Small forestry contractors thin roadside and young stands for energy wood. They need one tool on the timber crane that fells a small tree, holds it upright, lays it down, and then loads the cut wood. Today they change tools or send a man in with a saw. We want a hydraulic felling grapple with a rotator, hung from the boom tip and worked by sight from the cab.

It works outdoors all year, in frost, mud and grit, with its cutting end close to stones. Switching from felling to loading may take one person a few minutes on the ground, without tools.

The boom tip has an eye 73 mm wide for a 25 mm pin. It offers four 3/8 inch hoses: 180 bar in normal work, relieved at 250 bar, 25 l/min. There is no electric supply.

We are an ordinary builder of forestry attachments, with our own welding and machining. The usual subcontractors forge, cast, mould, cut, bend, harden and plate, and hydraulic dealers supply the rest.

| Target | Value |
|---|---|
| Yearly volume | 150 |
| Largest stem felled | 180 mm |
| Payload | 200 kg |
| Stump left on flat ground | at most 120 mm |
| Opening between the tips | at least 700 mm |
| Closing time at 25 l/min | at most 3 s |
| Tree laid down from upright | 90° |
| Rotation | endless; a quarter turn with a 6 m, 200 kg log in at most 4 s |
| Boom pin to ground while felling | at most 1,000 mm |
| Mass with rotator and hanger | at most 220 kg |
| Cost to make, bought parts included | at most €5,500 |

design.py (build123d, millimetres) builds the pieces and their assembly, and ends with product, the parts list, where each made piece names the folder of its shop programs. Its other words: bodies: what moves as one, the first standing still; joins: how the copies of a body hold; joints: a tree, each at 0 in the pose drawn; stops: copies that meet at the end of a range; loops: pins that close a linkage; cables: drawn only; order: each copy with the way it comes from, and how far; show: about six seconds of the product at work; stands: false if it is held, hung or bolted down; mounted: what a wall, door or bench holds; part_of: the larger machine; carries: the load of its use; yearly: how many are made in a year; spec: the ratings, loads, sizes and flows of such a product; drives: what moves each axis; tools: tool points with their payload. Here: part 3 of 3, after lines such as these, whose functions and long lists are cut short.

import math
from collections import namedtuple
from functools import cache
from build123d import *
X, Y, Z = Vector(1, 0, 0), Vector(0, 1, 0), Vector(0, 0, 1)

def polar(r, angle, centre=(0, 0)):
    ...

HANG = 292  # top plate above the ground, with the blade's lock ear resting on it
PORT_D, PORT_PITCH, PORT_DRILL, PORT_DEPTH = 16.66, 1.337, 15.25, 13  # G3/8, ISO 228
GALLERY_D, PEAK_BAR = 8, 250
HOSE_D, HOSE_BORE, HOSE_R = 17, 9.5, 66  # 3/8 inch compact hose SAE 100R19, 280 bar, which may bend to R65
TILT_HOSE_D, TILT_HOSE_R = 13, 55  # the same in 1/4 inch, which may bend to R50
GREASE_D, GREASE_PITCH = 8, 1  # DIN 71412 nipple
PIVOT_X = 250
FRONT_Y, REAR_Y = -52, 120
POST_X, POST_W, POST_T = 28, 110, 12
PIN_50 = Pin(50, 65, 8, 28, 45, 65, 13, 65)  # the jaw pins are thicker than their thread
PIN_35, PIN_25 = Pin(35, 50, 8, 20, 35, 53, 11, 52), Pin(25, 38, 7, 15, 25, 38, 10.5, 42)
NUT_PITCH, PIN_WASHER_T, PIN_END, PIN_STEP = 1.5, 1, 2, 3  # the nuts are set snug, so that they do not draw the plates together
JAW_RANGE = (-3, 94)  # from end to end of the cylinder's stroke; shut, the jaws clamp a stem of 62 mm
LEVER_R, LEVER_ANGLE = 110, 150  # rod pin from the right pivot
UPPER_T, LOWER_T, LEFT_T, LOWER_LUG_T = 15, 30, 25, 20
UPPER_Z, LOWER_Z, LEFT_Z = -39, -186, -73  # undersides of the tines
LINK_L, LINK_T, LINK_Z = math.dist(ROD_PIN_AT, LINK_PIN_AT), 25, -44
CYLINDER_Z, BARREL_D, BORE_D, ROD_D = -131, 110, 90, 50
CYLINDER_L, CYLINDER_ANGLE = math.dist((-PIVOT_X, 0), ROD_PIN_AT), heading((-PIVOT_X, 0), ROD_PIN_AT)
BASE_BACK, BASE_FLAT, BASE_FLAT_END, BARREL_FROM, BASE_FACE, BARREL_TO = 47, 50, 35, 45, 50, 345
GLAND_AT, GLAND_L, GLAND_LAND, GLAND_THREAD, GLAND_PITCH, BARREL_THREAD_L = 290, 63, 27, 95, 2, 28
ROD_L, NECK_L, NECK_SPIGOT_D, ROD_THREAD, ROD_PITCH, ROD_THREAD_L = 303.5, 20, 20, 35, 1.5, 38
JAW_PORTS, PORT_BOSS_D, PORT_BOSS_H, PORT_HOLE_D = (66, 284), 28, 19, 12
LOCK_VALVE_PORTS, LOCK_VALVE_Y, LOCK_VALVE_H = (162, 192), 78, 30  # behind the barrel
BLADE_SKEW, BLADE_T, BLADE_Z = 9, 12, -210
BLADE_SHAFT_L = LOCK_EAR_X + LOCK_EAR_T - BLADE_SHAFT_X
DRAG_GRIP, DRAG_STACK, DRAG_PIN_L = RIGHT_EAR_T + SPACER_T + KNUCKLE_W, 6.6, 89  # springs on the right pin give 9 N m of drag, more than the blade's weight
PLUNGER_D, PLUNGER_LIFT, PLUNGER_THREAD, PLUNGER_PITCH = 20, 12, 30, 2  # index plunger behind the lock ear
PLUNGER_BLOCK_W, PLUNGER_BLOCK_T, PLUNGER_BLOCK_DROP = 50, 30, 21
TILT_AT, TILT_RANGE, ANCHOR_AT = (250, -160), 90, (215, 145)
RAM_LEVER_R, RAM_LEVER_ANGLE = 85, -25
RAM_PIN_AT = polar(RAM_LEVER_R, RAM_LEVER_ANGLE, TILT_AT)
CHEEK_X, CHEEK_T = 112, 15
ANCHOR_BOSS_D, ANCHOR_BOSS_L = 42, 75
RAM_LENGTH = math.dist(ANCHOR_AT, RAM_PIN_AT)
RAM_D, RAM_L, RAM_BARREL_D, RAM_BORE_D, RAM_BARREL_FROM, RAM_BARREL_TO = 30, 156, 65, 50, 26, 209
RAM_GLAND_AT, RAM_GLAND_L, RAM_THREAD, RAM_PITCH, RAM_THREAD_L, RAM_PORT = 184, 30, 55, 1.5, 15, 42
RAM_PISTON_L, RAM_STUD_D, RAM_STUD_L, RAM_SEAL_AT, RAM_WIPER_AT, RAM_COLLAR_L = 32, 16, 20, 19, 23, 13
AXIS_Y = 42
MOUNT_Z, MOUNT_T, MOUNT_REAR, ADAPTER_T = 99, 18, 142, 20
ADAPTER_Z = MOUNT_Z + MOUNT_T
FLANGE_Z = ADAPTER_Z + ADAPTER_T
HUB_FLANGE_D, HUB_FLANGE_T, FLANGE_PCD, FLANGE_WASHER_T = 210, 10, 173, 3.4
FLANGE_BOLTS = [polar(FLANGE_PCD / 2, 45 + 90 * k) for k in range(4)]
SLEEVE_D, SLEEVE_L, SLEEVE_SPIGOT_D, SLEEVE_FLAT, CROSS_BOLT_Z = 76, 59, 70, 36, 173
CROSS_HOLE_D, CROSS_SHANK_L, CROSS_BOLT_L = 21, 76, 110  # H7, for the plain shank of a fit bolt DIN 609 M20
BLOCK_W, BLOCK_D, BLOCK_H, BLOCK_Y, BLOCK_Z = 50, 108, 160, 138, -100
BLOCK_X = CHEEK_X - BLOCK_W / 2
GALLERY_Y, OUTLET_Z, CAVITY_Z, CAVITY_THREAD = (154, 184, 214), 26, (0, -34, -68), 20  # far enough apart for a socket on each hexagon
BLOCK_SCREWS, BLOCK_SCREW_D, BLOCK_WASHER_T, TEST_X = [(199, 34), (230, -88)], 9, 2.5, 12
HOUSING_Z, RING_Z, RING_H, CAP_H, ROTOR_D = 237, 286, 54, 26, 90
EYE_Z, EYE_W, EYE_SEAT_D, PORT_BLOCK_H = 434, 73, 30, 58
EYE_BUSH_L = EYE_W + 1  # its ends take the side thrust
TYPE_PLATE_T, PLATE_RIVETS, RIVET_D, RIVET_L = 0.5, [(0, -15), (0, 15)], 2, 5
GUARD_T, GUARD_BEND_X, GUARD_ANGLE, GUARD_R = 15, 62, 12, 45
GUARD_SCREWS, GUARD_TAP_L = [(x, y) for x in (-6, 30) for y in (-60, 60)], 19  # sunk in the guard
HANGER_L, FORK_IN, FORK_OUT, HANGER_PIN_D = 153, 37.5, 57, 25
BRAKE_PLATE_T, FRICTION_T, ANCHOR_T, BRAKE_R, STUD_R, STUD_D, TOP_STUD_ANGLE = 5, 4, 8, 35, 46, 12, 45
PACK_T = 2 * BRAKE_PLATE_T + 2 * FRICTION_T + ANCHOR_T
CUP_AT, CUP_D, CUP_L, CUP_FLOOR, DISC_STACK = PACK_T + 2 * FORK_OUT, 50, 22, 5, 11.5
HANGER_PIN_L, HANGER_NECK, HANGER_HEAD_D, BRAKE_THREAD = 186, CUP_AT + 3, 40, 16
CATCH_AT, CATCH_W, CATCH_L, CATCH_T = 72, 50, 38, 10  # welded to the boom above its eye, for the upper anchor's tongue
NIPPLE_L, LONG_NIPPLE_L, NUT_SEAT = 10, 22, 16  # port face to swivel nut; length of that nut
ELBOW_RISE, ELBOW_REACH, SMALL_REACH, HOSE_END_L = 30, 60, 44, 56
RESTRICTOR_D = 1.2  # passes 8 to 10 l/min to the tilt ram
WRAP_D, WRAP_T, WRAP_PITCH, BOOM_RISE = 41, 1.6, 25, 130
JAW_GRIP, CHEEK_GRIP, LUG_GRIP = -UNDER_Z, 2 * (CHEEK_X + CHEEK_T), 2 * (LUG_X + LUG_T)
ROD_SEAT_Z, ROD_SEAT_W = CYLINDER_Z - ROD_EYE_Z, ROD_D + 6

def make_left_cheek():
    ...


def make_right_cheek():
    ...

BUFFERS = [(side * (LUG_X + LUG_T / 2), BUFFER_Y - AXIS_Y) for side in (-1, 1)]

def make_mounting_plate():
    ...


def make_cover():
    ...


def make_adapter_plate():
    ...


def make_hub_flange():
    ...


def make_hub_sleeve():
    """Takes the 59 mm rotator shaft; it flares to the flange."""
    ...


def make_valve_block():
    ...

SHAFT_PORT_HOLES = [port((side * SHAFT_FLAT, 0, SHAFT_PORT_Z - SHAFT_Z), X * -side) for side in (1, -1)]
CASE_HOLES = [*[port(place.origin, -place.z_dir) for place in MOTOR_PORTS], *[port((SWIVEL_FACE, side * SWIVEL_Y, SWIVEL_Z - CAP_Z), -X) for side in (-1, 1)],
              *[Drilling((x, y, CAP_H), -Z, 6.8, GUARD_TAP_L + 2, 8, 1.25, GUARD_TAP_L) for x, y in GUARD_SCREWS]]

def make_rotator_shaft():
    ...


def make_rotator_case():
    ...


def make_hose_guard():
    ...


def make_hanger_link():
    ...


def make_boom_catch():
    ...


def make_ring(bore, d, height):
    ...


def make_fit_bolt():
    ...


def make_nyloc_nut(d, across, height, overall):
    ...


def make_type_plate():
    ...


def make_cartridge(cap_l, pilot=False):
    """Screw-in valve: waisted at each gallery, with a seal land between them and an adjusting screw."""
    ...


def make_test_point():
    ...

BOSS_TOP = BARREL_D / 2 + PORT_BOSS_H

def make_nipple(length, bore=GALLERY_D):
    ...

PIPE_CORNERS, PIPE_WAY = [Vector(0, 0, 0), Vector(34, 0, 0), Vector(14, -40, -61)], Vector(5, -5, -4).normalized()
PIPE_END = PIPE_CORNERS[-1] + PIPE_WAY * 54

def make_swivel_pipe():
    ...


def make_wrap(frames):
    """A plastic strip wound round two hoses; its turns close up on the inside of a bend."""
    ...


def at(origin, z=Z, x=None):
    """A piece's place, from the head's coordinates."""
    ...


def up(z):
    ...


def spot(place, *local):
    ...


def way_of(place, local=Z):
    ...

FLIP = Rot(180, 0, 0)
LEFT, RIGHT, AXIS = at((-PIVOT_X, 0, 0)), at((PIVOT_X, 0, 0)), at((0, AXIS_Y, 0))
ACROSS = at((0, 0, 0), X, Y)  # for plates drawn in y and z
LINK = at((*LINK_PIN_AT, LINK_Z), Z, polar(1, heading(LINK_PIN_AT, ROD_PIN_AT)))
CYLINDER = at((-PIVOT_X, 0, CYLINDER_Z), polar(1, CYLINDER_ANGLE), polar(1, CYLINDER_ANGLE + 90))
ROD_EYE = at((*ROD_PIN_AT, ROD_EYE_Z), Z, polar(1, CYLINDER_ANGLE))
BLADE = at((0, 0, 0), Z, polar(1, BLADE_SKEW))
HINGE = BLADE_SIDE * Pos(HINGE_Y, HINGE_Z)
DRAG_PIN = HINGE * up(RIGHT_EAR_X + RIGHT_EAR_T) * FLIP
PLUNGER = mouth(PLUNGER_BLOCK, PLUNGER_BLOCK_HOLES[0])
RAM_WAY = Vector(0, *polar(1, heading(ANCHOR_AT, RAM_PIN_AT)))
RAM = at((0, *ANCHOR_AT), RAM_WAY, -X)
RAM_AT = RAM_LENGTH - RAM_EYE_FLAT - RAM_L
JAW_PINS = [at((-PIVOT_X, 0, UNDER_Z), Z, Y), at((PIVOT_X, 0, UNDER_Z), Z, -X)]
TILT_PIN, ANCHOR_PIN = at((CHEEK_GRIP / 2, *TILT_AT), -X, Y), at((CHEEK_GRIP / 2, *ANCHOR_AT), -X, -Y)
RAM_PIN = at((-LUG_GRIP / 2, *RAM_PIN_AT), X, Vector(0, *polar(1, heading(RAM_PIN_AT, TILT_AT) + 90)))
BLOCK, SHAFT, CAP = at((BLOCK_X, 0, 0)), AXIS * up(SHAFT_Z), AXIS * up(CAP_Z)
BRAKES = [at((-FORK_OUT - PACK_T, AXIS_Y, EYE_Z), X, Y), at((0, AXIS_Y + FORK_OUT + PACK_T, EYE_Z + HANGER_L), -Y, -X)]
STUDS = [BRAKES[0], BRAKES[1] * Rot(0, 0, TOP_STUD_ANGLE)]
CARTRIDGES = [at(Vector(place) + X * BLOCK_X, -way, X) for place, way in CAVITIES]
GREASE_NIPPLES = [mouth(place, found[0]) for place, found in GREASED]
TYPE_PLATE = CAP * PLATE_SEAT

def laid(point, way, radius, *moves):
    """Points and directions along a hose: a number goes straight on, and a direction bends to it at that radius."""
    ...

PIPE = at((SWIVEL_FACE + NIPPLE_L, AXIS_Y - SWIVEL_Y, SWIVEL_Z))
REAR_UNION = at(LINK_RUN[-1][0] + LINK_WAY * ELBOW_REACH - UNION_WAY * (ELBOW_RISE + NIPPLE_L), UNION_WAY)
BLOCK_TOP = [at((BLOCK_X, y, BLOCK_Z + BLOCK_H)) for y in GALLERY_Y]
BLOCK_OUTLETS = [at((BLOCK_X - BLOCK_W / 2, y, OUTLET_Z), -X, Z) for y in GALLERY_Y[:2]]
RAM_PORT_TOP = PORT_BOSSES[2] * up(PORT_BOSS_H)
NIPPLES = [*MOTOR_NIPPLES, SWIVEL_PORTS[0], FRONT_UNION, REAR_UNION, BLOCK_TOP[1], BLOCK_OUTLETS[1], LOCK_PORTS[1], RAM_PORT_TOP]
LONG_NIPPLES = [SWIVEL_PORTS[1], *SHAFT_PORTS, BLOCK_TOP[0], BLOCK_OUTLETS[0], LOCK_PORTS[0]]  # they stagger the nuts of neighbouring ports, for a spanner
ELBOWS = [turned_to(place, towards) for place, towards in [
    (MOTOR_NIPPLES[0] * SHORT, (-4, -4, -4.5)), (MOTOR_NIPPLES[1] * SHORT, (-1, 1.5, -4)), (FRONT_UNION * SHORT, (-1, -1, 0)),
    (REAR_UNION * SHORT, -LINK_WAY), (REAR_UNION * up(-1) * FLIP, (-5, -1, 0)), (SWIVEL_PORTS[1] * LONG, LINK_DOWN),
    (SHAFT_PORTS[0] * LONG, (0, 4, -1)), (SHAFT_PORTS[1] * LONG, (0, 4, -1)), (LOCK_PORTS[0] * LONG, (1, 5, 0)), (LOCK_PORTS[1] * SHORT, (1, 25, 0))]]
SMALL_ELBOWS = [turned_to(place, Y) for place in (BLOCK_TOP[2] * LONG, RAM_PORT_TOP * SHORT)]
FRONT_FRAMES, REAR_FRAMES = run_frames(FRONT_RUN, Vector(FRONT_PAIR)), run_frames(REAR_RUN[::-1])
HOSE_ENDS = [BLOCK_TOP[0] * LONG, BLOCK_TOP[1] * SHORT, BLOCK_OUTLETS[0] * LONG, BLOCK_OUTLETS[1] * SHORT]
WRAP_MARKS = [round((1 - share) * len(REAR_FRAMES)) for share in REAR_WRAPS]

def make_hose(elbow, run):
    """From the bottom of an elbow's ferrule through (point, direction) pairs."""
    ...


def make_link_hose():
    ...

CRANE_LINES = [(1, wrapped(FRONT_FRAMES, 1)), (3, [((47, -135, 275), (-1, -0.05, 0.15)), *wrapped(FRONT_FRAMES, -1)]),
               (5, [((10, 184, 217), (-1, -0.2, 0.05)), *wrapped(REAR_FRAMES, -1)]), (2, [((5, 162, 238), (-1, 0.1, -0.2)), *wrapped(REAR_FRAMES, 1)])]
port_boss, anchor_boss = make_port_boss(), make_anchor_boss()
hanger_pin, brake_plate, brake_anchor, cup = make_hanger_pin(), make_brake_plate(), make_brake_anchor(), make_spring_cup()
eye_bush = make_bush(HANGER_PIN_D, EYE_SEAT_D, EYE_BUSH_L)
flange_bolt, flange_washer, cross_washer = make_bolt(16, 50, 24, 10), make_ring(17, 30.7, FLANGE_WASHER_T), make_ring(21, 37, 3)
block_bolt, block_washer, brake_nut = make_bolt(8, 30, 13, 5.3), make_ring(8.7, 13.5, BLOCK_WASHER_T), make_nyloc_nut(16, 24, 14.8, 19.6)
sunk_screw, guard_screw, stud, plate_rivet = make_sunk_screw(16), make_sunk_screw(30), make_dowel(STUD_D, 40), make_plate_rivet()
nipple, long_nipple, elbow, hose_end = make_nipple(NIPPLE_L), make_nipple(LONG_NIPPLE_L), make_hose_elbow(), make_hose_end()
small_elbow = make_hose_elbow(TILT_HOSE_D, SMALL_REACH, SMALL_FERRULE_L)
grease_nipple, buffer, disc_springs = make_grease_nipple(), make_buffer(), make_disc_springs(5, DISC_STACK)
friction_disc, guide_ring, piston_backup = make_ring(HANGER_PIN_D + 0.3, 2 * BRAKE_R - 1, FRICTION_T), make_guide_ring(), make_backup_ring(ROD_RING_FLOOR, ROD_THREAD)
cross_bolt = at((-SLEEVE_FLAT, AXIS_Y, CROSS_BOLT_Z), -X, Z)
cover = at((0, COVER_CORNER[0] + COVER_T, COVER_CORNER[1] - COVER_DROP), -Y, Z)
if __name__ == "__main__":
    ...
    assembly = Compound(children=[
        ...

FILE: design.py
        RAM * up(RAM_AT - RAM_PISTON_L + RAM_SEAL_AT + 0.5) * make_ring(RAM_BORE_D - 10, RAM_BORE_D + 1.3, 6),  # Ram seal-1

        AXIS * up(MOUNT_Z) * make_mounting_plate(),  # Mounting plate-1
        ACROSS * up(-CHEEK_X - CHEEK_T) * make_left_cheek(),  # Left cheek-1
        ACROSS * up(CHEEK_X) * make_right_cheek(),  # Right cheek-1
        cover * make_cover(),  # Cover-1
        *[ACROSS * Pos(*ANCHOR_AT, x) * anchor_boss for x in (-CHEEK_X, CHEEK_X - ANCHOR_BOSS_L)],  # Anchor boss
        *[AXIS * Pos(x, y, MOUNT_Z) * FLIP * buffer for x, y in BUFFERS],  # Buffer
        AXIS * up(ADAPTER_Z) * make_adapter_plate(),  # Adapter plate-1
        AXIS * up(FLANGE_Z) * make_hub_flange(),  # Hub flange-1
        AXIS * up(FLANGE_Z) * make_hub_sleeve(),  # Hub sleeve-1
        *[AXIS * Pos(x, y, FLANGE_Z + HUB_FLANGE_T) * flange_washer for x, y in FLANGE_BOLTS],  # Flange washer
        *[AXIS * Pos(x, y, FLANGE_Z + HUB_FLANGE_T + FLANGE_WASHER_T) * flange_bolt for x, y in FLANGE_BOLTS],  # Flange bolt
        cross_bolt * up(3) * make_fit_bolt(),  # Cross bolt-1
        *[cross_bolt * up(z) * cross_washer for z in (0, -2 * SLEEVE_FLAT - 3)],  # Cross washer
        cross_bolt * up(-2 * SLEEVE_FLAT - 3) * FLIP * make_nyloc_nut(20, 30, 18, 24),  # Cross nut-1
        BLOCK * make_valve_block(),  # Valve block-1
        CARTRIDGES[0] * make_cartridge(24),  # Sequence valve-1
        CARTRIDGES[1] * make_cartridge(20),  # Relief valve-1
        CARTRIDGES[2] * make_cartridge(14, True),  # Check valve-1
        CARTRIDGES[3] * make_cartridge(24),  # Lowering valve-1
        BLOCK_TOP[2] * make_nipple(LONG_NIPPLE_L, RESTRICTOR_D),  # Restrictor-1
        at((BLOCK_X + TEST_X, BLOCK_Y, OUTLET_Z), -Y) * make_test_point(),  # Test point-1
        *[ACROSS * Pos(y, z, CHEEK_X + CHEEK_T) * block_washer for y, z in BLOCK_SCREWS],  # Block washer
        *[ACROSS * Pos(y, z, CHEEK_X + CHEEK_T + BLOCK_WASHER_T) * block_bolt for y, z in BLOCK_SCREWS],  # Block bolt

        SHAFT * make_rotator_shaft(),  # Rotator shaft-1
        CAP * make_rotator_case(),  # Rotator case-1

        *[CAP * Pos(x, y, CAP_H + GUARD_T) * guard_screw for x, y in GUARD_SCREWS],  # Guard screw
        CAP * up(CAP_H) * make_hose_guard(),  # Hose guard-1
        TYPE_PLATE * make_type_plate(),  # Type plate-1
        *[TYPE_PLATE * Pos(x, y, TYPE_PLATE_T) * plate_rivet for x, y in PLATE_RIVETS],  # Plate rivet

        AXIS * up(EYE_Z) * make_hanger_link(),  # Hanger link-1
        *[place * up(PACK_T + FORK_OUT + EYE_BUSH_L / 2) * eye_bush for place in BRAKES],  # Eye bush
        *[place * hanger_pin for place in BRAKES],  # Hanger pin
        *[place * up(z) * brake_plate for place in STUDS for z in (0, PACK_T - BRAKE_PLATE_T)],  # Brake plate
        *[place * up(z) * friction_disc for place in BRAKES for z in (BRAKE_PLATE_T, PACK_T - BRAKE_PLATE_T - FRICTION_T)],  # Friction disc
        *[place * up(BRAKE_PLATE_T + FRICTION_T) * brake_anchor for place in BRAKES],  # Brake anchor
        AXIS * Pos(0, EYE_W / 2, EYE_Z + HANGER_L + CATCH_AT) * make_boom_catch(),  # Boom catch-1
        *[place * Pos(0, STUD_R) * stud for place in STUDS],  # Brake stud
        *[place * up(CUP_AT) * cup for place in BRAKES],  # Spring cup
        *[place * up(CUP_AT + CUP_FLOOR) * disc_springs for place in BRAKES],  # Disc springs
        *[place * up(CUP_AT + CUP_FLOOR + DISC_STACK) * brake_nut for place in BRAKES],  # Brake nut

        *[place * nipple for place in NIPPLES],  # Nipple
        *[place * long_nipple for place in LONG_NIPPLES],  # Long nipple
        *[place * elbow for place in ELBOWS],  # Hose elbow
        *[place * small_elbow for place in SMALL_ELBOWS],  # Small elbow
        *[place * hose_end for place in HOSE_ENDS],  # Hose end
        PIPE * make_swivel_pipe(),  # Swivel pipe-1
        up(HANG) * make_link_hose(),  # Link hose-1
        up(HANG) * make_hose(*CRANE_LINES[0]),  # Front motor hose-1
        up(HANG) * make_hose(*CRANE_LINES[1]),  # Closing hose-1
        up(HANG) * make_hose(*CRANE_LINES[2]),  # Opening hose-1
        up(HANG) * make_hose(*CRANE_LINES[3]),  # Rear motor hose-1
        up(HANG) * make_wrap(FRONT_FRAMES),  # Front wrap-1
        up(HANG) * make_wrap(REAR_FRAMES[WRAP_MARKS[1]:]),  # Rear wrap-1
        up(HANG) * make_wrap(REAR_FRAMES[WRAP_MARKS[2]:WRAP_MARKS[1]]),  # Yellow wrap-1
        up(HANG) * make_wrap(REAR_FRAMES[:WRAP_MARKS[2]]),  # Loop wrap-1
    ])


# ---- Product
def copies(name, *numbers):
    return [f"{name}-{n}" for n in numbers or (1,)]


def ones(*names):
    return [f"{name}-1" for name in names]


def span(name, first, last):
    return copies(name, *range(first, last + 1))


def thread(male, d, pitch, start, end):
    start, end = ([0, 0, p] if isinstance(p, (int, float)) else list(p) for p in (start, end))
    return {"male": male, "d": d, "pitch": pitch, "from": start, "to": end}


def tapped(drillings):
    return [thread(False, hole.tap, hole.pitch, hole.at, Vector(hole.at) + hole.along * hole.tap_depth) for hole in drillings]


def made(material, finish, *names):
    return {name: {"folder": name.lower().replace(" ", "_"), "material": material, "finish": finish} for name in names}


def bought(name, finish, material, grams=None, threads=None, **more):
    return {"bought": name, "finish": finish, "material": material, **({"grams": grams} if grams else {}), **({"threads": threads} if threads else {}), **more}


def put(names, way=None, travel=0):
    return {"put": [names] if isinstance(names, str) else names, **({"from": list(way), "travel": travel} if way else {})}


def along(name, place, travel, side=1):
    """A piece that comes in along its own axis."""
    return put(name, Vector(way_of(place)) * side, travel)


def hose(*points, d=HOSE_D):
    return {"d": d, "finish": "black rubber", "through": [[body, list(point), list(way)] for body, point, way in points]}


def out_of(body, fitting):
    """Where a hose leaves its ferrule."""
    name, number = fitting
    places, tip, way = {"elbow": (ELBOWS, (ELBOW_REACH, 0, ELBOW_RISE), X), "small": (SMALL_ELBOWS, (SMALL_REACH, 0, ELBOW_RISE), X), "end": (HOSE_ENDS, (0, 0, HOSE_END_L), Z)}[name]
    return body, spot(places[number - 1], *tip), way_of(places[number - 1], way)


def into(body, fitting):
    body, point, way = out_of(body, fitting)
    return body, point, -Vector(way)


def via(body, point, way):
    return body, Vector(point) + Z * HANG, Vector(way).normalized()


def bracket_hose(fitting, moves, end, d=HOSE_D, radius=HOSE_R):
    """From a fitting on the bracket, in bends that the hose allows; the last run into the far fitting is nearly straight."""
    start = out_of("bracket", fitting)
    return hose(start, *[("bracket", *step) for step in laid(*start[1:], radius, *moves)], end, d=d)


def hinge(name, on, moves, place, **more):
    return {"name": name, "type": "hinge", "on": on, "moves": moves, "at": spot(place), "axis": way_of(place), **more}


def slide(name, on, moves, place, travel):
    return {"name": name, "type": "slide", "on": on, "moves": moves, "at": spot(place), "axis": way_of(place), "range": travel}


def cylinder_travel(angle):
    return math.dist((-PIVOT_X, 0), polar(LEVER_R, LEVER_ANGLE - angle, (PIVOT_X, 0))) - CYLINDER_L


def ram_travel(angle):
    return math.dist(ANCHOR_AT, polar(RAM_LEVER_R, RAM_LEVER_ANGLE + angle, TILT_AT)) - RAM_LENGTH


S355, HARD, ALLOY, IRON = "structural steel S355", "wear steel 450 HB", "alloy steel 42CrMo4", "ductile iron"
YELLOW, BLACK, RED, ZINC, STEEL, NBR = "#f2be2c paint", "#1c1e20 paint", "#d8321e paint", "zinc steel", "steel", "rubber NBR"
ROTATOR = "crane rotator with endless hydraulic vane motor, 3 t, 700 N m at 250 bar, 59 mm shaft, with two-way swivel and cross-port relief"
INDEX_PLUNGER = "index plunger M30x2, hardened 20 mm pin, with return spring and rest position"
PORT_THREAD = thread(False, PORT_D, PORT_PITCH, 0, 10)
AXIAL, REARWARD = Vector(way_of(CYLINDER)), Vector(way_of(CYLINDER, X))

CRIMPED = {"Link hose": (4, 6), "Front motor hose": (1,), "Closing hose": (3,), "Opening hose": (5,), "Rear motor hose": (2,)}  # each with its elbows

PIECES = {
    **made(S355, YELLOW, "Bottom plate", "Top plate", "Post", "Rear web", "Tilt lug", "Tilt tube", "Base boss", "Hinge knuckle", "Plunger block", "Keeper", "Jaw tube",
           "Upper lug", "Lower lug", "Tine spacer", "Jaw gusset", "Link washer", "Mounting plate", "Left cheek", "Right cheek", "Cover", "Anchor boss"),
    **made(HARD, YELLOW, "Upper tine", "Lower tine", "Left tine", "Link"),
    **made(ALLOY, YELLOW, "Link pin", "Left hub", "Crank boss"),
    **made(ALLOY, STEEL, "Jaw pin", "Tilt pin", "Anchor pin", "Ram pin", "Rod pin", "Hanger pin"),
    **made(S355, STEEL, "Pin flag"),
    **made(S355, ZINC, "Brake plate", "Spring cup"),
    **made(S355, BLACK, "Cylinder base", "Jaw barrel", "Port boss", "Eye neck", "Rod eye", "Ram eye", "Ram base", "Ram barrel", "Adapter plate", "Hose guard", "Boom catch"),
    **made(IRON, BLACK, "Jaw gland", "Ram gland"),
    **made(IRON, STEEL, "Piston", "Ram piston"),
    **made("steel C45", "chrome", "Jaw rod", "Ram"),
    **made(HARD, "#55595e steel", "Blade"),
    **made(HARD, "blackened steel", "Lock ear"),
    **made(ALLOY, "blackened steel", "Blade shaft", "Drag pin"),
    **made(S355, "blackened steel", "Blade ear", "Right ear", "Ear boss", "Blade lug", "Brake anchor", "Valve block"),
    **made(S355, RED, "Hub flange", "Hub sleeve"),
    **made("cast steel", BLACK, "Hanger link"),
    # Socket screws are of class 12.9 and hexagon bolts of 10.9; sunk and set screws, glands, the ram's stud and the plunger go in with thread locker.
    **{name: {"bought": size} for name, size in {
        "Sunk screw": "ISO10642 M8x16", "Guard screw": "ISO10642 M8x30", "Piston screw": "ISO4026 M6x12", "Flange bolt": "ISO4017 M16x50",
        "Cross washer": "ISO7089 M20", "Cross nut": "ISO7040 M20", "Block bolt": "ISO4017 M8x30", "Brake stud": "ISO2338 12x40",
        "Brake nut": "ISO7040 M16", "Drag nut": "ISO7040 M16"}.items()},
    "Blade screw": {"bought": "ISO4762 M10x25", "finish": ZINC},
    "Cross bolt": bought("hexagon fit bolt DIN 609 M20x110", ZINC, STEEL, threads=[thread(True, 20, 2.5, -CROSS_SHANK_L - 2, -CROSS_BOLT_L)]),
    **{name: {"bought": size, "material": NBR} for name, size in {"Gland O-ring": "ORING 85x3", "Piston O-ring": "ORING 30x3"}.items()},
    **{f"Lock nut {pin.thread}": bought(f"self-locking slotted nut GUK M{pin.thread}x1.5", ZINC, STEEL, threads=[thread(False, pin.thread, NUT_PITCH, 0, pin.nut_h)]) for pin in (PIN_50, PIN_35, PIN_25)},
    **{f"Pin washer {pin.thread}": bought(f"thrust washer AS {pin.thread}{pin.washer_d}", STEEL, STEEL) for pin in (PIN_50, PIN_35, PIN_25)},
    **{name: bought(size, ZINC, STEEL) for name, size in {
        "Flange washer": "wedge lock washer pair NL16sp", "Block washer": "wedge lock washer pair NL8", "Blade washer": "wedge lock washer pair NL10",
        "Hinge washer": "washer DIN 1441 26x40x4"}.items()},
    **{name: bought(f"bronze {size}", "bronze", "phosphor bronze") for name, size in {
        "Jaw bush": "flanged bush 50x55x40", "Hub bush": "flanged bush 50x55x20", "Rod bush": "flanged bush 45x50x40", "Pin bush": "flanged bush 35x39x35",
        "Ram bush": "flanged bush 25x28x25", "Eye bush": "self-lubricating bush 25x30, cut to 74"}.items()},
    **{name: bought(f"hardened steel {size}, 58 HRC, with grease grooves", STEEL, "case-hardening steel 16MnCr5") for name, size in {  # good for 150 MPa moving
        "Crank bush": "flanged bush 45x50x25", "Link bush": "bush 45x50x25"}.items()},
    **{name: bought(f"polyurethane {size}, 93 Shore A, 400 bar", "black rubber", "TPU") for name, size in {
        "Rod seal": "rod seal 50x60", "Piston seal": "double-acting piston seal 80x90", "Ram seal": "piston seal 40x50"}.items()},
    **{name: bought(size, "black rubber", NBR) for name, size in {"Rod wiper": "NBR wiper seal 50x58", "Ram wiper": "NBR wiper seal 30x36"}.items()},
    **{name: bought(f"spiral hose guard 38 mm, {colour}", f"{shade} plastic", "HDPE", flexible=True) for name, colour, shade in (
        ("Front wrap", "black", "#25282c"), ("Rear wrap", "black", "#25282c"), ("Loop wrap", "black", "#25282c"), ("Yellow wrap", "yellow", "#c9a820"))},
    "Guide ring": bought("split PTFE guide ring 90x9.7x1.55", "brown plastic", "PTFE", flexible=True),
    "Gland back-up ring": bought("split PTFE back-up ring 85.2x90x1.4, scarf-cut", "white plastic", "PTFE", flexible=True),
    "Piston back-up ring": bought("split PTFE back-up ring 30.2x35x1.4, scarf-cut", "white plastic", "PTFE", flexible=True),
    "Breather": bought("sintered breather plug M5", "bronze", "sintered bronze", 2, [thread(True, 5, 0.8, 0, -4)]),
    **{name: bought(f"compact two-wire hydraulic hose SAE 100R19, 3/8 inch, 280 bar, {name.lower()}", "black rubber", NBR) for name in CRIMPED},
    "Grease nipple": bought("grease nipple DIN 71412 M8x1", ZINC, STEEL, 4, [thread(True, GREASE_D, GREASE_PITCH, 0, -5)]),
    "Rotator case": bought(ROTATOR, BLACK, IRON, 15500, tapped(CASE_HOLES)),
    "Rotator shaft": bought(ROTATOR, STEEL, STEEL, 5500, tapped(SHAFT_PORT_HOLES)),
    "Type plate": bought("type plate 18x36", "aluminium", "aluminium 1050-H14"),
    "Plate rivet": bought("round head grooved pin ISO 8746 2x5", "blackened steel", STEEL),
    "Friction disc": bought("friction disc 69x25x4", "dark grey plastic", "phenolic laminate"),
    "Disc springs": bought("stack of five disc springs DIN 2093 40x16.3x2, set to 5 kN", "blackened steel", "spring steel", 80),
    "Drag springs": bought("stack of three disc springs DIN 2093 40x16.3x1.5, set to 1.8 kN", "blackened steel", "spring steel", 37),
    "Buffer": bought("rubber buffer 20x10 with M6 stud", "black rubber", "rubber NR", 10, [thread(True, 6, 1, 0, -12)]),
    "Plunger body": bought(INDEX_PLUNGER, ZINC, STEEL, 170, [thread(True, PLUNGER_THREAD, PLUNGER_PITCH, 0, -PLUNGER_BLOCK_T)]),
    "Plunger pin": bought(INDEX_PLUNGER, "blackened steel", STEEL, 200),
    "Check valve": bought("pilot-to-open poppet valve cartridge, shut both ways, with stroke limiter, M20x1.5, 350 bar", ZINC, STEEL, 190, [thread(True, CAVITY_THREAD, 1.5, 0, -13)]),
    "Sequence valve": bought("air-vented sequence valve cartridge M20x1.5, set to 160 bar", ZINC, STEEL, 190, [thread(True, CAVITY_THREAD, 1.5, 0, -13)]),
    "Lowering valve": bought("air-vented sequence valve cartridge with reverse check M20x1.5, set to 230 bar", ZINC, STEEL, 190, [thread(True, CAVITY_THREAD, 1.5, 0, -13)]),
    "Relief valve": bought("differential-area relief valve cartridge M20x1.5, side to nose, set to 250 bar", ZINC, STEEL, 180, [thread(True, CAVITY_THREAD, 1.5, 0, -13)]),
    "Test point": bought("test coupling M10x1 with cap", ZINC, STEEL, 50, [thread(True, 10, 1, 0, -8)]),
    "Lock valve": bought("twin pilot-operated check valve G3/8 with pipes and banjo bolts, 350 bar", ZINC, STEEL, 1200, [
        *[thread(True, PORT_D, PORT_PITCH, (BOSS_TOP, 0, s), (BOSS_TOP - 11, 0, s)) for s in JAW_PORTS],
        *[thread(False, PORT_D, PORT_PITCH, (LOCK_VALVE_Y, LOCK_VALVE_H / 2, s), (LOCK_VALVE_Y, LOCK_VALVE_H / 2 - PORT_DEPTH, s)) for s in LOCK_VALVE_PORTS]]),
    **{name: bought(f"{kind} G3/8 with bonded seal", ZINC, STEEL, threads=[thread(True, PORT_D, PORT_PITCH, 0, -11), thread(True, PORT_D, PORT_PITCH, length - 2, length + 10)])
       for name, kind, length in (("Nipple", "nipple", NIPPLE_L), ("Long nipple", "long nipple", LONG_NIPPLE_L), ("Restrictor", f"one-way restrictor {RESTRICTOR_D} mm,", LONG_NIPPLE_L))},
    "Small elbow": bought("90 degree fitting for 1/4 inch hose, with G3/8 swivel nut and ferrule", ZINC, STEEL, threads=[PORT_THREAD]),
    "Hose elbow": bought("90 degree hose fitting with G3/8 swivel nut and ferrule", ZINC, STEEL, threads=[PORT_THREAD]),
    "Hose end": bought("straight hose fitting with G3/8 swivel nut and ferrule", ZINC, STEEL, threads=[PORT_THREAD]),
    "Swivel pipe": bought("hydraulic pipe 12x2 with two G3/8 swivel nuts", ZINC, STEEL, threads=[thread(False, PORT_D, PORT_PITCH, end, end + way * 10) for end, way in ((Vector(), X), (PIPE_END, -PIPE_WAY))]),
}
for name, male, d, pitch, start, length in (
        ("Jaw barrel", False, GLAND_THREAD, GLAND_PITCH, BARREL_TO - BARREL_FROM, BARREL_THREAD_L), ("Jaw gland", True, GLAND_THREAD, GLAND_PITCH, BARREL_TO - GLAND_AT - 5, 20),
        ("Ram barrel", False, RAM_THREAD, RAM_PITCH, RAM_BARREL_TO - RAM_BARREL_FROM, RAM_THREAD_L), ("Ram gland", True, RAM_THREAD, RAM_PITCH, RAM_BARREL_TO - RAM_GLAND_AT - 4, 12),
        ("Piston", False, ROD_THREAD, ROD_PITCH, ROD_THREAD_L + 2, ROD_THREAD_L + 2), ("Jaw rod", True, ROD_THREAD, ROD_PITCH, ROD_THREAD_L + 3, ROD_THREAD_L + 3),
        ("Ram piston", False, RAM_STUD_D, RAM_PITCH, RAM_PISTON_L, RAM_STUD_L + 2), ("Ram", True, RAM_STUD_D, RAM_PITCH, -3, RAM_STUD_L - 3)):
    PIECES[name]["threads"] = [thread(male, d, pitch, start, start - length)]

BODIES = {
    "crane tip": ["Eye bush-2", "Brake anchor-2", "Boom catch-1"],
    "hanger": ["Hanger link-1", *span("Brake plate", 1, 4), *span("Friction disc", 1, 4),
               *[copy for name in ("Hanger pin", "Brake stud", "Spring cup", "Disc springs", "Brake nut") for copy in copies(name, 1, 2)]],
    "rotator": [*ones("Rotator case", "Hose guard", "Type plate", "Eye bush", "Brake anchor", "Long nipple", "Swivel pipe", *CRIMPED, "Front wrap", "Rear wrap", "Yellow wrap", "Loop wrap"),
                *copies("Plate rivet", 1, 2), *span("Guard screw", 1, 4), *span("Nipple", 1, 5), *span("Hose elbow", 1, 6)],
    "bracket": [*ones("Mounting plate", "Left cheek", "Right cheek", "Cover", "Adapter plate", "Hub flange", "Hub sleeve", "Cross bolt", "Cross nut", "Rotator shaft",
                      "Valve block", "Check valve", "Sequence valve", "Lowering valve", "Relief valve", "Restrictor", "Small elbow", "Test point",
                      "Tilt pin", "Anchor pin", "Pin washer 35", "Pin washer 25", "Lock nut 35", "Lock nut 25"),
                *[copy for name in ("Anchor boss", "Buffer", "Cross washer", "Block washer", "Block bolt") for copy in copies(name, 1, 2)],
                *span("Flange washer", 1, 4), *span("Flange bolt", 1, 4), *copies("Keeper", 3, 4),
                *copies("Nipple", 6, 7), *span("Long nipple", 2, 5), *copies("Hose elbow", 7, 8), *span("Hose end", 1, 4)],
    "frame": [*ones("Bottom plate", "Top plate", "Post", "Rear web", "Tilt tube", "Base boss", "Plunger block", "Ram pin", "Plunger body", "Drag pin", "Drag springs", "Drag nut"),
              *[copy for name in ("Tilt lug", "Hinge knuckle", "Jaw pin", "Pin washer 45", "Lock nut 45", "Pin bush") for copy in copies(name, 1, 2)],
              *copies("Keeper", 1, 2, 5), *copies("Grease nipple", 1, 2, 9), "Pin washer 25-2", "Lock nut 25-2"],
    "right jaw": [*ones("Jaw tube", "Upper tine", "Lower tine", "Upper lug", "Lower lug", "Tine spacer", "Jaw gusset", "Rod pin", "Pin flag", "Sunk screw"),
                  *copies("Jaw bush", 1, 2), "Grease nipple-3"],
    "left jaw": [*ones("Left hub", "Left tine", "Crank boss", "Crank bush"), *copies("Hub bush", 1, 2), "Link bush-2", *copies("Grease nipple", 4, 10)],
    "link": [*ones("Link", "Link pin", "Link washer", "Link bush"), "Sunk screw-2", "Grease nipple-11"],
    "jaw barrel": [*ones("Jaw barrel", "Cylinder base", "Jaw gland", "Gland O-ring", "Gland back-up ring", "Rod seal", "Rod wiper", "Lock valve"), *copies("Port boss", 1, 2), *copies("Jaw bush", 3, 4),
                   "Grease nipple-5", "Nipple-8", "Long nipple-6", *copies("Hose elbow", 9, 10)],
    "jaw rod": [*ones("Jaw rod", "Eye neck", "Rod eye", "Piston", "Piston screw", "Piston O-ring", "Piston seal"), *copies("Piston back-up ring", 1, 2),
                *copies("Guide ring", 1, 2), *copies("Rod bush", 1, 2), "Grease nipple-6"],
    "ram barrel": [*ones("Ram barrel", "Ram base", "Ram eye", "Ram gland", "Breather", "Ram wiper"), *copies("Ram bush", 1, 2), "Port boss-3", "Grease nipple-7", "Nipple-9", "Small elbow-2"],
    "ram": [*ones("Ram", "Ram piston", "Ram seal"), "Ram eye-2", *copies("Ram bush", 3, 4), "Grease nipple-8"],
    "blade": ones("Blade", "Blade ear", "Right ear", "Lock ear", "Ear boss", "Blade lug", "Blade shaft", "Blade washer", "Blade screw", "Hinge washer"),
    "plunger": ["Plunger pin-1"],
}

WELDS = {  # MAG welds
    "Bottom plate-1": ["Post-1", "Base boss-1", "Plunger block-1", *copies("Hinge knuckle", 1, 2), *copies("Tilt lug", 1, 2), *copies("Keeper", 1, 2)],
    "Top plate-1": ["Post-1", *copies("Tilt lug", 1, 2)],
    "Tilt lug-1": ["Rear web-1", "Tilt tube-1", "Keeper-5"],
    "Tilt lug-2": ["Rear web-1", "Tilt tube-1"],
    "Jaw tube-1": ones("Upper tine", "Upper lug", "Lower tine", "Jaw gusset"), "Tine spacer-1": ones("Upper tine", "Upper lug"), "Lower tine-1": ones("Lower lug", "Jaw gusset"),
    "Left tine-1": ones("Left hub", "Crank boss"), "Rod pin-1": ["Pin flag-1"],
    "Jaw barrel-1": ["Cylinder base-1", *copies("Port boss", 1, 2)], "Eye neck-1": ["Jaw rod-1", "Rod eye-1"],
    "Ram base-1": ["Ram eye-1", "Ram barrel-1"], "Ram barrel-1": ["Port boss-3"], "Ram-1": ["Ram eye-2"],
    "Blade-1": ones("Blade ear", "Right ear", "Lock ear", "Blade lug"), "Blade ear-1": ["Ear boss-1"],
    "Left cheek-1": ["Mounting plate-1", "Cover-1", "Anchor boss-1"],
    "Right cheek-1": ["Mounting plate-1", "Cover-1", "Anchor boss-2", *copies("Keeper", 3, 4)],
    "Hub flange-1": ["Hub sleeve-1"],
}
WRAPPED = {"Front wrap-1": ones("Closing hose", "Front motor hose"), **{wrap: ones("Opening hose", "Rear motor hose") for wrap in ones("Rear wrap", "Yellow wrap", "Loop wrap")}}
PRESSED = {
    "Jaw tube-1": copies("Jaw bush", 1, 2), "Cylinder base-1": copies("Jaw bush", 3, 4), "Left hub-1": copies("Hub bush", 1, 2),
    "Rod eye-1": copies("Rod bush", 1, 2), "Tilt tube-1": copies("Pin bush", 1, 2), "Ram eye-1": copies("Ram bush", 1, 2), "Ram eye-2": copies("Ram bush", 3, 4),
    "Link-1": ones("Link pin", "Link bush"), "Left tine-1": ["Crank bush-1"], "Crank boss-1": ["Link bush-2"], "Hanger link-1": copies("Brake stud", 1, 2),
    "Rotator case-1": ["Eye bush-1", *copies("Plate rivet", 1, 2)],
}


def greased(number):
    return along(f"Grease nipple-{number}", GREASE_NIPPLES[number - 1], 10)


def bushed(name, first, axis):
    return [put(f"{name}-{first}", axis, 45), put(f"{name}-{first + 1}", -Vector(axis), 45)]


def plumbed(name, places, *numbers):
    return [along(f"{name}-{n}", places[n - 1], 12) for n in numbers]


def pinned(pin, place, grip, size, number):
    return [along(pin, place, grip + 25, -1), along(f"Pin washer {size}-{number}", place, 20), along(f"Lock nut {size}-{number}", place, 20)]


def braked(number):
    """Each friction disc is bonded to its plate; the pack goes on the stud, the pin through it, and the springs and nut on the pin's end."""
    place, first = BRAKES[number - 1], 2 * number - 1
    lined = [{"group": f"lined plate {n}", "steps": [put(f"Brake plate-{n}"), along(f"Friction disc-{n}", place, 10, side)]} for n, side in ((first, 1), (first + 1, -1))]
    pack = [f"@lined plate {first + 1}", f"Brake anchor-{number}", f"@lined plate {first}"]
    return [*lined, *[along(copy, place, 30, -1) for copy in pack], along(f"Hanger pin-{number}", place, HANGER_PIN_L + 5, -1),
            *[along(f"{name}-{number}", place, 50) for name in ("Spring cup", "Disc springs", "Brake nut")]]


ORDER = [
    put("Bottom plate-1"), put(ones("Base boss", "Post"), Z, 20), put("Top plate-1", Z, 20), put(copies("Tilt lug", 1, 2), Y, 110), put("Rear web-1", -Z, 170),
    put("Tilt tube-1", X, 180), put([*copies("Hinge knuckle", 1, 2), *copies("Keeper", 1, 2)], -Z, 20), put("Plunger block-1", -Z, 70), put("Keeper-5", -X, 20),
    *bushed("Pin bush", 1, X), greased(1), greased(2), greased(9),

    {"group": "gland", "steps": [put("Jaw gland-1"), put("Rod seal-1", AXIAL, 45), put("Rod wiper-1", AXIAL, 15), put("Gland back-up ring-1", -AXIAL, 20),
                                 put("Gland O-ring-1", -AXIAL, 20)]},
    {"group": "piston", "steps": [put("Piston-1"), put("Piston seal-1", -AXIAL, 50), put("Guide ring-1", -AXIAL, 35), put("Guide ring-2", AXIAL, 30)]},
    {"group": "jaw rod", "steps": [put("Rod eye-1"), put("Eye neck-1", -AXIAL, 20), put("Jaw rod-1", -AXIAL, 20), *bushed("Rod bush", 1, Z), greased(6), put("@gland", -AXIAL, 310),
                                   put("Piston back-up ring-1", -AXIAL, 65), put("Piston O-ring-1", -AXIAL, 65), put("Piston back-up ring-2", -AXIAL, 65),
                                   put("@piston", -AXIAL, 80), put("Piston screw-1", REARWARD, 20)]},
    {"group": "jaw cylinder", "steps": [put("Cylinder base-1"), put("Jaw barrel-1", AXIAL, 30), put(copies("Port boss", 1, 2), REARWARD, 10), *bushed("Jaw bush", 3, Z), greased(5),
                                        put("@jaw rod", AXIAL, 300), put("Lock valve-1", REARWARD, 20), *plumbed("Long nipple", LONG_NIPPLES, 6), *plumbed("Nipple", NIPPLES, 8)]},
    put("@jaw cylinder", AXIAL, 640), *plumbed("Hose elbow", ELBOWS, 10, 9),
    {"group": "right jaw", "steps": [put("Jaw tube-1"), put("Upper lug-1", Z, 50), put("Tine spacer-1", Z, 35), put("Upper tine-1", Z, 30), put("Lower tine-1", -Z, 40),
                                     put("Lower lug-1", -X, 20), put("Jaw gusset-1", (-1, 0, 1), 20), *bushed("Jaw bush", 1, Z), greased(3)]},
    put("@right jaw", X, 200),
    {"group": "link", "steps": [put("Link-1"), put("Link pin-1", Z, 85), put("Link bush-1", Z, 30), greased(11)]},
    {"group": "left jaw", "steps": [put("Left tine-1"), put("Left hub-1", Z, 30), put("Crank boss-1", -Z, 20), *bushed("Hub bush", 1, Z), put("Crank bush-1", Z, 30), put("Link bush-2", -Z, 30),
                                    greased(4), greased(10), put("@link", Z, 70), put("Link washer-1", -Z, 10), put("Sunk screw-2", -Z, 25)]},
    put("@left jaw", -Vector(way_of(LINK, X)), 560),
    *pinned("Jaw pin-1", JAW_PINS[0], JAW_GRIP, 45, 1), *pinned("Jaw pin-2", JAW_PINS[1], JAW_GRIP, 45, 2),
    {"group": "rod pin", "steps": [put("Rod pin-1"), put("Pin flag-1", -Z, 10)]},
    put("@rod pin", -Z, 195), put("Sunk screw-1", -Z, 40),

    {"group": "blade", "steps": [put("Blade-1"), put(ones("Blade ear", "Right ear", "Lock ear"), -Z, 20), put("Blade lug-1", Z, 20), along("Ear boss-1", HINGE, 20, -1)]},
    put("@blade", -Vector(way_of(BLADE, Y)), 130), along("Blade shaft-1", HINGE, BLADE_SHAFT_L + 10, -1),
    put("Blade washer-1", -Vector(way_of(BLADE, Y)), 10), put("Blade screw-1", -Vector(way_of(BLADE, Y)), 35),
    put("Hinge washer-1", -Z, 50), along("Drag pin-1", DRAG_PIN, DRAG_PIN_L + 5, -1), along("Drag springs-1", DRAG_PIN, 35), along("Drag nut-1", DRAG_PIN, 30),
    along(ones("Plunger body", "Plunger pin"), PLUNGER, 50),

    {"group": "ram gland", "steps": [put("Ram gland-1"), put("Ram wiper-1", RAM_WAY, 12), put("Breather-1", RAM_WAY, 8)]},
    {"group": "ram piston", "steps": [put("Ram piston-1"), put("Ram seal-1", RAM_WAY, 15)]},
    {"group": "ram", "steps": [put("Ram eye-2"), put("Ram-1", -RAM_WAY, 20), *bushed("Ram bush", 3, X), greased(8), put("@ram gland", -RAM_WAY, 60), put("@ram piston", -RAM_WAY, 18)]},
    {"group": "tilt cylinder", "steps": [put("Ram eye-1"), put("Ram base-1", RAM_WAY, 20), put("Ram barrel-1", RAM_WAY, 20), put("Port boss-3", -X, 10), *bushed("Ram bush", 1, X), greased(7),
                                         put("@ram", RAM_WAY, 60), *plumbed("Nipple", NIPPLES, 9), *plumbed("Small elbow", SMALL_ELBOWS, 2)]},
    put("@tilt cylinder", Y, 120), *pinned("Ram pin-1", RAM_PIN, LUG_GRIP, 25, 2),
    {"group": "valves", "steps": [put("Valve block-1"), put(ones("Check valve", "Sequence valve", "Relief valve"), Y, 80), put("Lowering valve-1", -Z, 60), put("Test point-1", -Y, 12),
                                  *plumbed("Long nipple", LONG_NIPPLES, 4, 5), *plumbed("Nipple", NIPPLES, 6, 7), put("Restrictor-1", Z, 12),
                                  *plumbed("Hose end", HOSE_ENDS, 1, 2, 3), *plumbed("Small elbow", SMALL_ELBOWS, 1)]},
    {"group": "bracket", "steps": [put("Right cheek-1"), put(ones("Mounting plate") + ["Anchor boss-2"], -X, 20), put(copies("Keeper", 3, 4), X, 20), put("Left cheek-1", -X, 20),
                                   put("Anchor boss-1", X, 20), put("Cover-1", (0, 1, 1), 20), put(copies("Buffer", 1, 2), -Z, 15),
                                   put("@valves", -Z, 300), put(copies("Block washer", 1, 2), X, 10), put(copies("Block bolt", 1, 2), X, 30)]},
    put("@bracket", Z, 400), *pinned("Tilt pin-1", TILT_PIN, CHEEK_GRIP, 35, 1), *pinned("Anchor pin-1", ANCHOR_PIN, CHEEK_GRIP, 25, 1),
    {"put": ["Hose end-4"], "path": [[-106, 0, 0], [0, -400, 0]]},
    put("Adapter plate-1", Z, 20),
    {"group": "hub", "steps": [put("Hub flange-1"), put("Hub sleeve-1", Z, 15)]},
    put("@hub", Z, 20), put(span("Flange washer", 1, 4), Z, 10), put(span("Flange bolt", 1, 4), Z, 50),

    {"group": "link hose", "steps": [put("Link hose-1"), *[put(f"Hose elbow-{n}", -Vector(way_of(ELBOWS[n - 1], X)), 30) for n in (4, 6)],
                                     along("Nipple-5", REAR_UNION, 15, -1), *plumbed("Hose elbow", ELBOWS, 5)]},
    {"group": "rotator", "steps": [put(ones("Rotator case", "Rotator shaft")), put("Eye bush-1", X, 80), along("Type plate-1", TYPE_PLATE, 10), along(copies("Plate rivet", 1, 2), TYPE_PLATE, 10),
                                   *plumbed("Nipple", NIPPLES, 1, 2, 3), *plumbed("Long nipple", LONG_NIPPLES, 1), put("Swivel pipe-1", X, 12), *plumbed("Nipple", NIPPLES, 4),
                                   *plumbed("Hose elbow", ELBOWS, 1, 2, 3), put("@link hose", X, 12), put("Hose guard-1", Z, 110), put(span("Guard screw", 1, 4), Z, 35)]},
    put("@rotator", Z, 65), put("Cross washer-1", -X, 10), put("Cross bolt-1", -X, 115), put("Cross washer-2", X, 40), put("Cross nut-1", X, 40),
    *plumbed("Long nipple", LONG_NIPPLES, 2, 3), *plumbed("Hose elbow", ELBOWS, 7, 8),

    {"group": "hanger", "steps": [put("Hanger link-1"), put("Brake stud-1", -X, 20), put("Brake stud-2", Y, 20)]},
    put("@hanger", Z, 70), *braked(1), put("Eye bush-2", Z, 60), *braked(2), put("Boom catch-1", Z, 30),
    *[{"put": [copy], "in_place": "threaded"} for copy in ones(*CRIMPED)[1:]],
    *[{"put": [wrap], "in_place": "wound"} for wrap in WRAPPED],
]

# There are no electrics. Supply: the crane's four tip lines, relieved at 250 bar, on spring-centred valves that stop every axis.
#   Lines 1 and 4, metered to 6 l/min and shut in neutral: the rotator's two motor ports; its cross-port relief lets it slip under overload.
#   Line 2 (close), 25 l/min: swivel, right shaft port, valve block, lock valve, base of the jaw cylinder. The head stays up while the jaws close and cut.
#     Only when 'close' is held on the gripped stem does the pressure pass 230 bar (set 20 under the crane's relief): the lowering valve then
#     pilots the tilt's check valve, whose stroke limiter sets how fast the head sinks.
#   Line 3 (open): swivel, left shaft port, valve block, lock valve, rod side; from 160 bar the sequence valve feeds the tilt ram through the restrictor.
#     A relief valve guards the ram.
#   Lines 2 and 3 drain in neutral, so that the lock valve and the check valve shut.
HOSES = [
    *[hose(via("rotator", *run[-1]), via("crane tip", run[-1][0] + run[-1][1] * BOOM_RISE / 2 + Z * BOOM_RISE / 2, Z)) for elbow, run in CRANE_LINES],  # on up the boom
    bracket_hose(("elbow", 7), [(0.1, 0.62, -0.79)], into("bracket", ("end", 1)), radius=72),
    bracket_hose(("elbow", 8), [11, (1, 0.07, 0.04), 36, (1, 0.04, -1)], into("bracket", ("end", 2))),
    bracket_hose(("small", 1), [17, (-1, 0, -0.04), 68, (-1, -1, -0.02)], into("ram barrel", ("small", 2)), TILT_HOSE_D, TILT_HOSE_R),
    # The two jaw hoses hang free in loops, which open as the head tilts
    bracket_hose(("end", 3), [15, (0, 9, 5), (0, 1, -2), -Y], into("jaw barrel", ("elbow", 9))),
    bracket_hose(("end", 4), [(0, 8, 3), (0, 1, -2), -Y], into("jaw barrel", ("elbow", 10))),
]

JAW_PUSH, RAM_PUSH = 159000, 49000  # newtons at the relief pressure of 250 bar

product = {
    "name": "Energy wood felling grapple with rotator",
    "yearly": 150,
    "part_of": "timber crane",
    "stands": False,
    "mounted": ["Eye bush-2", "Boom catch-1"],  # in the boom's eye, and welded to the boom
    "pieces": PIECES,
    "bodies": BODIES,
    "joins": [*[[a, b, "weld"] for a in WELDS for b in WELDS[a]], *[[b, a, "press"] for a in PRESSED for b in PRESSED[a]],
              *[[elbow, f"{name}-1", "crimp"] for name in CRIMPED for elbow in copies("Hose elbow", *CRIMPED[name])],
              *[[f"Friction disc-{n}", f"Brake plate-{n}", "glue"] for n in (1, 2, 3, 4)],
              *[[wrap, copy, "tie"] for wrap in WRAPPED for copy in WRAPPED[wrap]]],  # a wrap grips its hoses by its own spring

    "joints": [
        # The head swings with its load; the two friction brakes, 87 N m each, damp the swing and hold no setting
        hinge("crane swing", "crane tip", "hanger", at((0, AXIS_Y, EYE_Z + HANGER_L), Y), range=[-90, 90], holds_by="load"),
        hinge("eye swing", "hanger", "rotator", at((0, AXIS_Y, EYE_Z), X), range=[-80, 80], holds_by="load"),
        hinge("rotation", "rotator", "bracket", AXIS * up(RING_Z)),
        hinge("tilt", "bracket", "frame", at((0, *TILT_AT), X), range=[0, TILT_RANGE]),
        hinge("ram swing", "bracket", "ram barrel", at((0, *ANCHOR_AT), X)),
        slide("ram stroke", "ram barrel", "ram", RAM * up(RAM_GLAND_AT), [ram_travel(TILT_RANGE), 0]),
        hinge("jaws", "frame", "right jaw", at((PIVOT_X, 0, CYLINDER_Z), -Z), range=JAW_RANGE),
        hinge("left jaw", "frame", "left jaw", LEFT * up(LEFT_Z + LEFT_T)),
        hinge("link swing", "right jaw", "link", LINK * Pos(LINK_L, 0, LINK_T / 2)),
        hinge("cylinder swing", "frame", "jaw barrel", LEFT * up(CYLINDER_Z)),
        slide("cylinder stroke", "jaw barrel", "jaw rod", CYLINDER * up(GLAND_AT), [cylinder_travel(angle) for angle in JAW_RANGE]),
        hinge("blade", "frame", "blade", HINGE, range=[0, 180], after={"plunger": PLUNGER_LIFT}, holds_by=["Plunger pin-1", "Lock ear-1"]),
        slide("plunger", "frame", "plunger", PLUNGER, [0, PLUNGER_LIFT]),
    ],
    "loops": [
        {"between": ["link", "left jaw"], "at": spot(LINK, 0, 0, -LEFT_T / 2), "axis": Z},
        {"between": ["jaw rod", "right jaw"], "at": spot(ROD_EYE, 0, 0, ROD_SEAT_Z), "axis": Z},
        {"between": ["ram", "frame"], "at": spot(at((0, *RAM_PIN_AT))), "axis": X},
    ],
    "stops": [{"joint": "tilt", "at": 0, "between": ["Tilt lug-1", "Buffer-1"]}, {"joint": "blade", "at": 0, "between": ["Blade-1", "Bottom plate-1"]}],
    "drives": [  # rated at 180 bar, peak at 250 bar; no axis has a brake: shut valves hold each one
        {"joint": "rotation", "by": ["Rotator case-1", "Rotator shaft-1"], "rated": 500, "peak": 700, "speed": 150, "brake": True},
        {"joint": "ram stroke", "by": ["Ram barrel-1", "Ram piston-1"], "rated": 35000, "peak": RAM_PUSH, "speed": 80, "brake": True},  # tilt: 2.0 to 3.0 kN m
        # 7 to 12.5 kN m at the jaws; less the tines' friction on the wood, a 180 mm stem meets the blade with about 22 kN, at the peak with 30
        {"joint": "cylinder stroke", "by": ["Jaw barrel-1", "Piston-1"], "rated": 114000, "peak": JAW_PUSH, "speed": 65, "brake": True},
    ],
    "tools": [{"on": "Post-1", "at": spot(at((POST_X, FRONT_Y - 90, CYLINDER_Z))), "payload_kg": 200}],
    "cables": HOSES,
    "order": ORDER,
    "show": [{"move": {"crane swing": sideways, "eye swing": forward, "rotation": rotation, "ram stroke": ram_travel(tilt), "cylinder stroke": cylinder_travel(jaws)}, "seconds": seconds}
             for sideways, forward, rotation, tilt, jaws, seconds in (
        (0, 0, 35, 0, 0, 0.6),
        (0, 0, 35, 0, 88, 2.3),
        (4, 8, -40, 88, 88, 1.5),
        (0, 8, -40, 88, 0, 1.6),
        (0, 0, 0, 0, 0, 1.5))],
    "carries": [{"on": ones("Lower tine", "Left tine"), "newtons": 2000}],  # a green tree of 180 mm at the butt
    "spec": {
        "grams": 185000,
        "mates": [["Hub flange-1", f"PCD {FLANGE_PCD}"], ["Rotator case-1", "G3/8"], ["Valve block-1", "G3/8"]],
        "loads": [{"in": "Jaw barrel-1", "bar": PEAK_BAR}, {"in": "Ram barrel-1", "bar": PEAK_BAR},
                  {"joint": "jaws", "newton_metres": 17500}, {"on": "Blade-1", "newtons": 2000, "way": -Z, "at": spot(BLADE, 0, -150, BLADE_Z + BLADE_T)}],  # the cut tree stands on the blade
        "work": [{"drive": "cylinder stroke", "by": "fluid", "out": "jaws", "travel": 94, "newtons": 6e6, "rated": JAW_PUSH},
                 {"drive": "ram stroke", "by": "fluid", "out": "tilt", "travel": 85, "newtons": 1.5e6, "rated": RAM_PUSH}],
        "flows": [{"of": "hydraulic oil", "bar": PEAK_BAR, "in": spot(mouth_in, 0, 0, 12), "out": way_out, "bore": 4} for mouth_in, way_out in (
            (BLOCK_TOP[0], spot(BLOCK_OUTLETS[0], 0, 0, 12)), (BLOCK_TOP[1], spot(BLOCK_OUTLETS[1], 0, 0, 12)), (RAM_PORT_TOP, spot(RAM, 0, 0, RAM_PORT)))],
    },
}
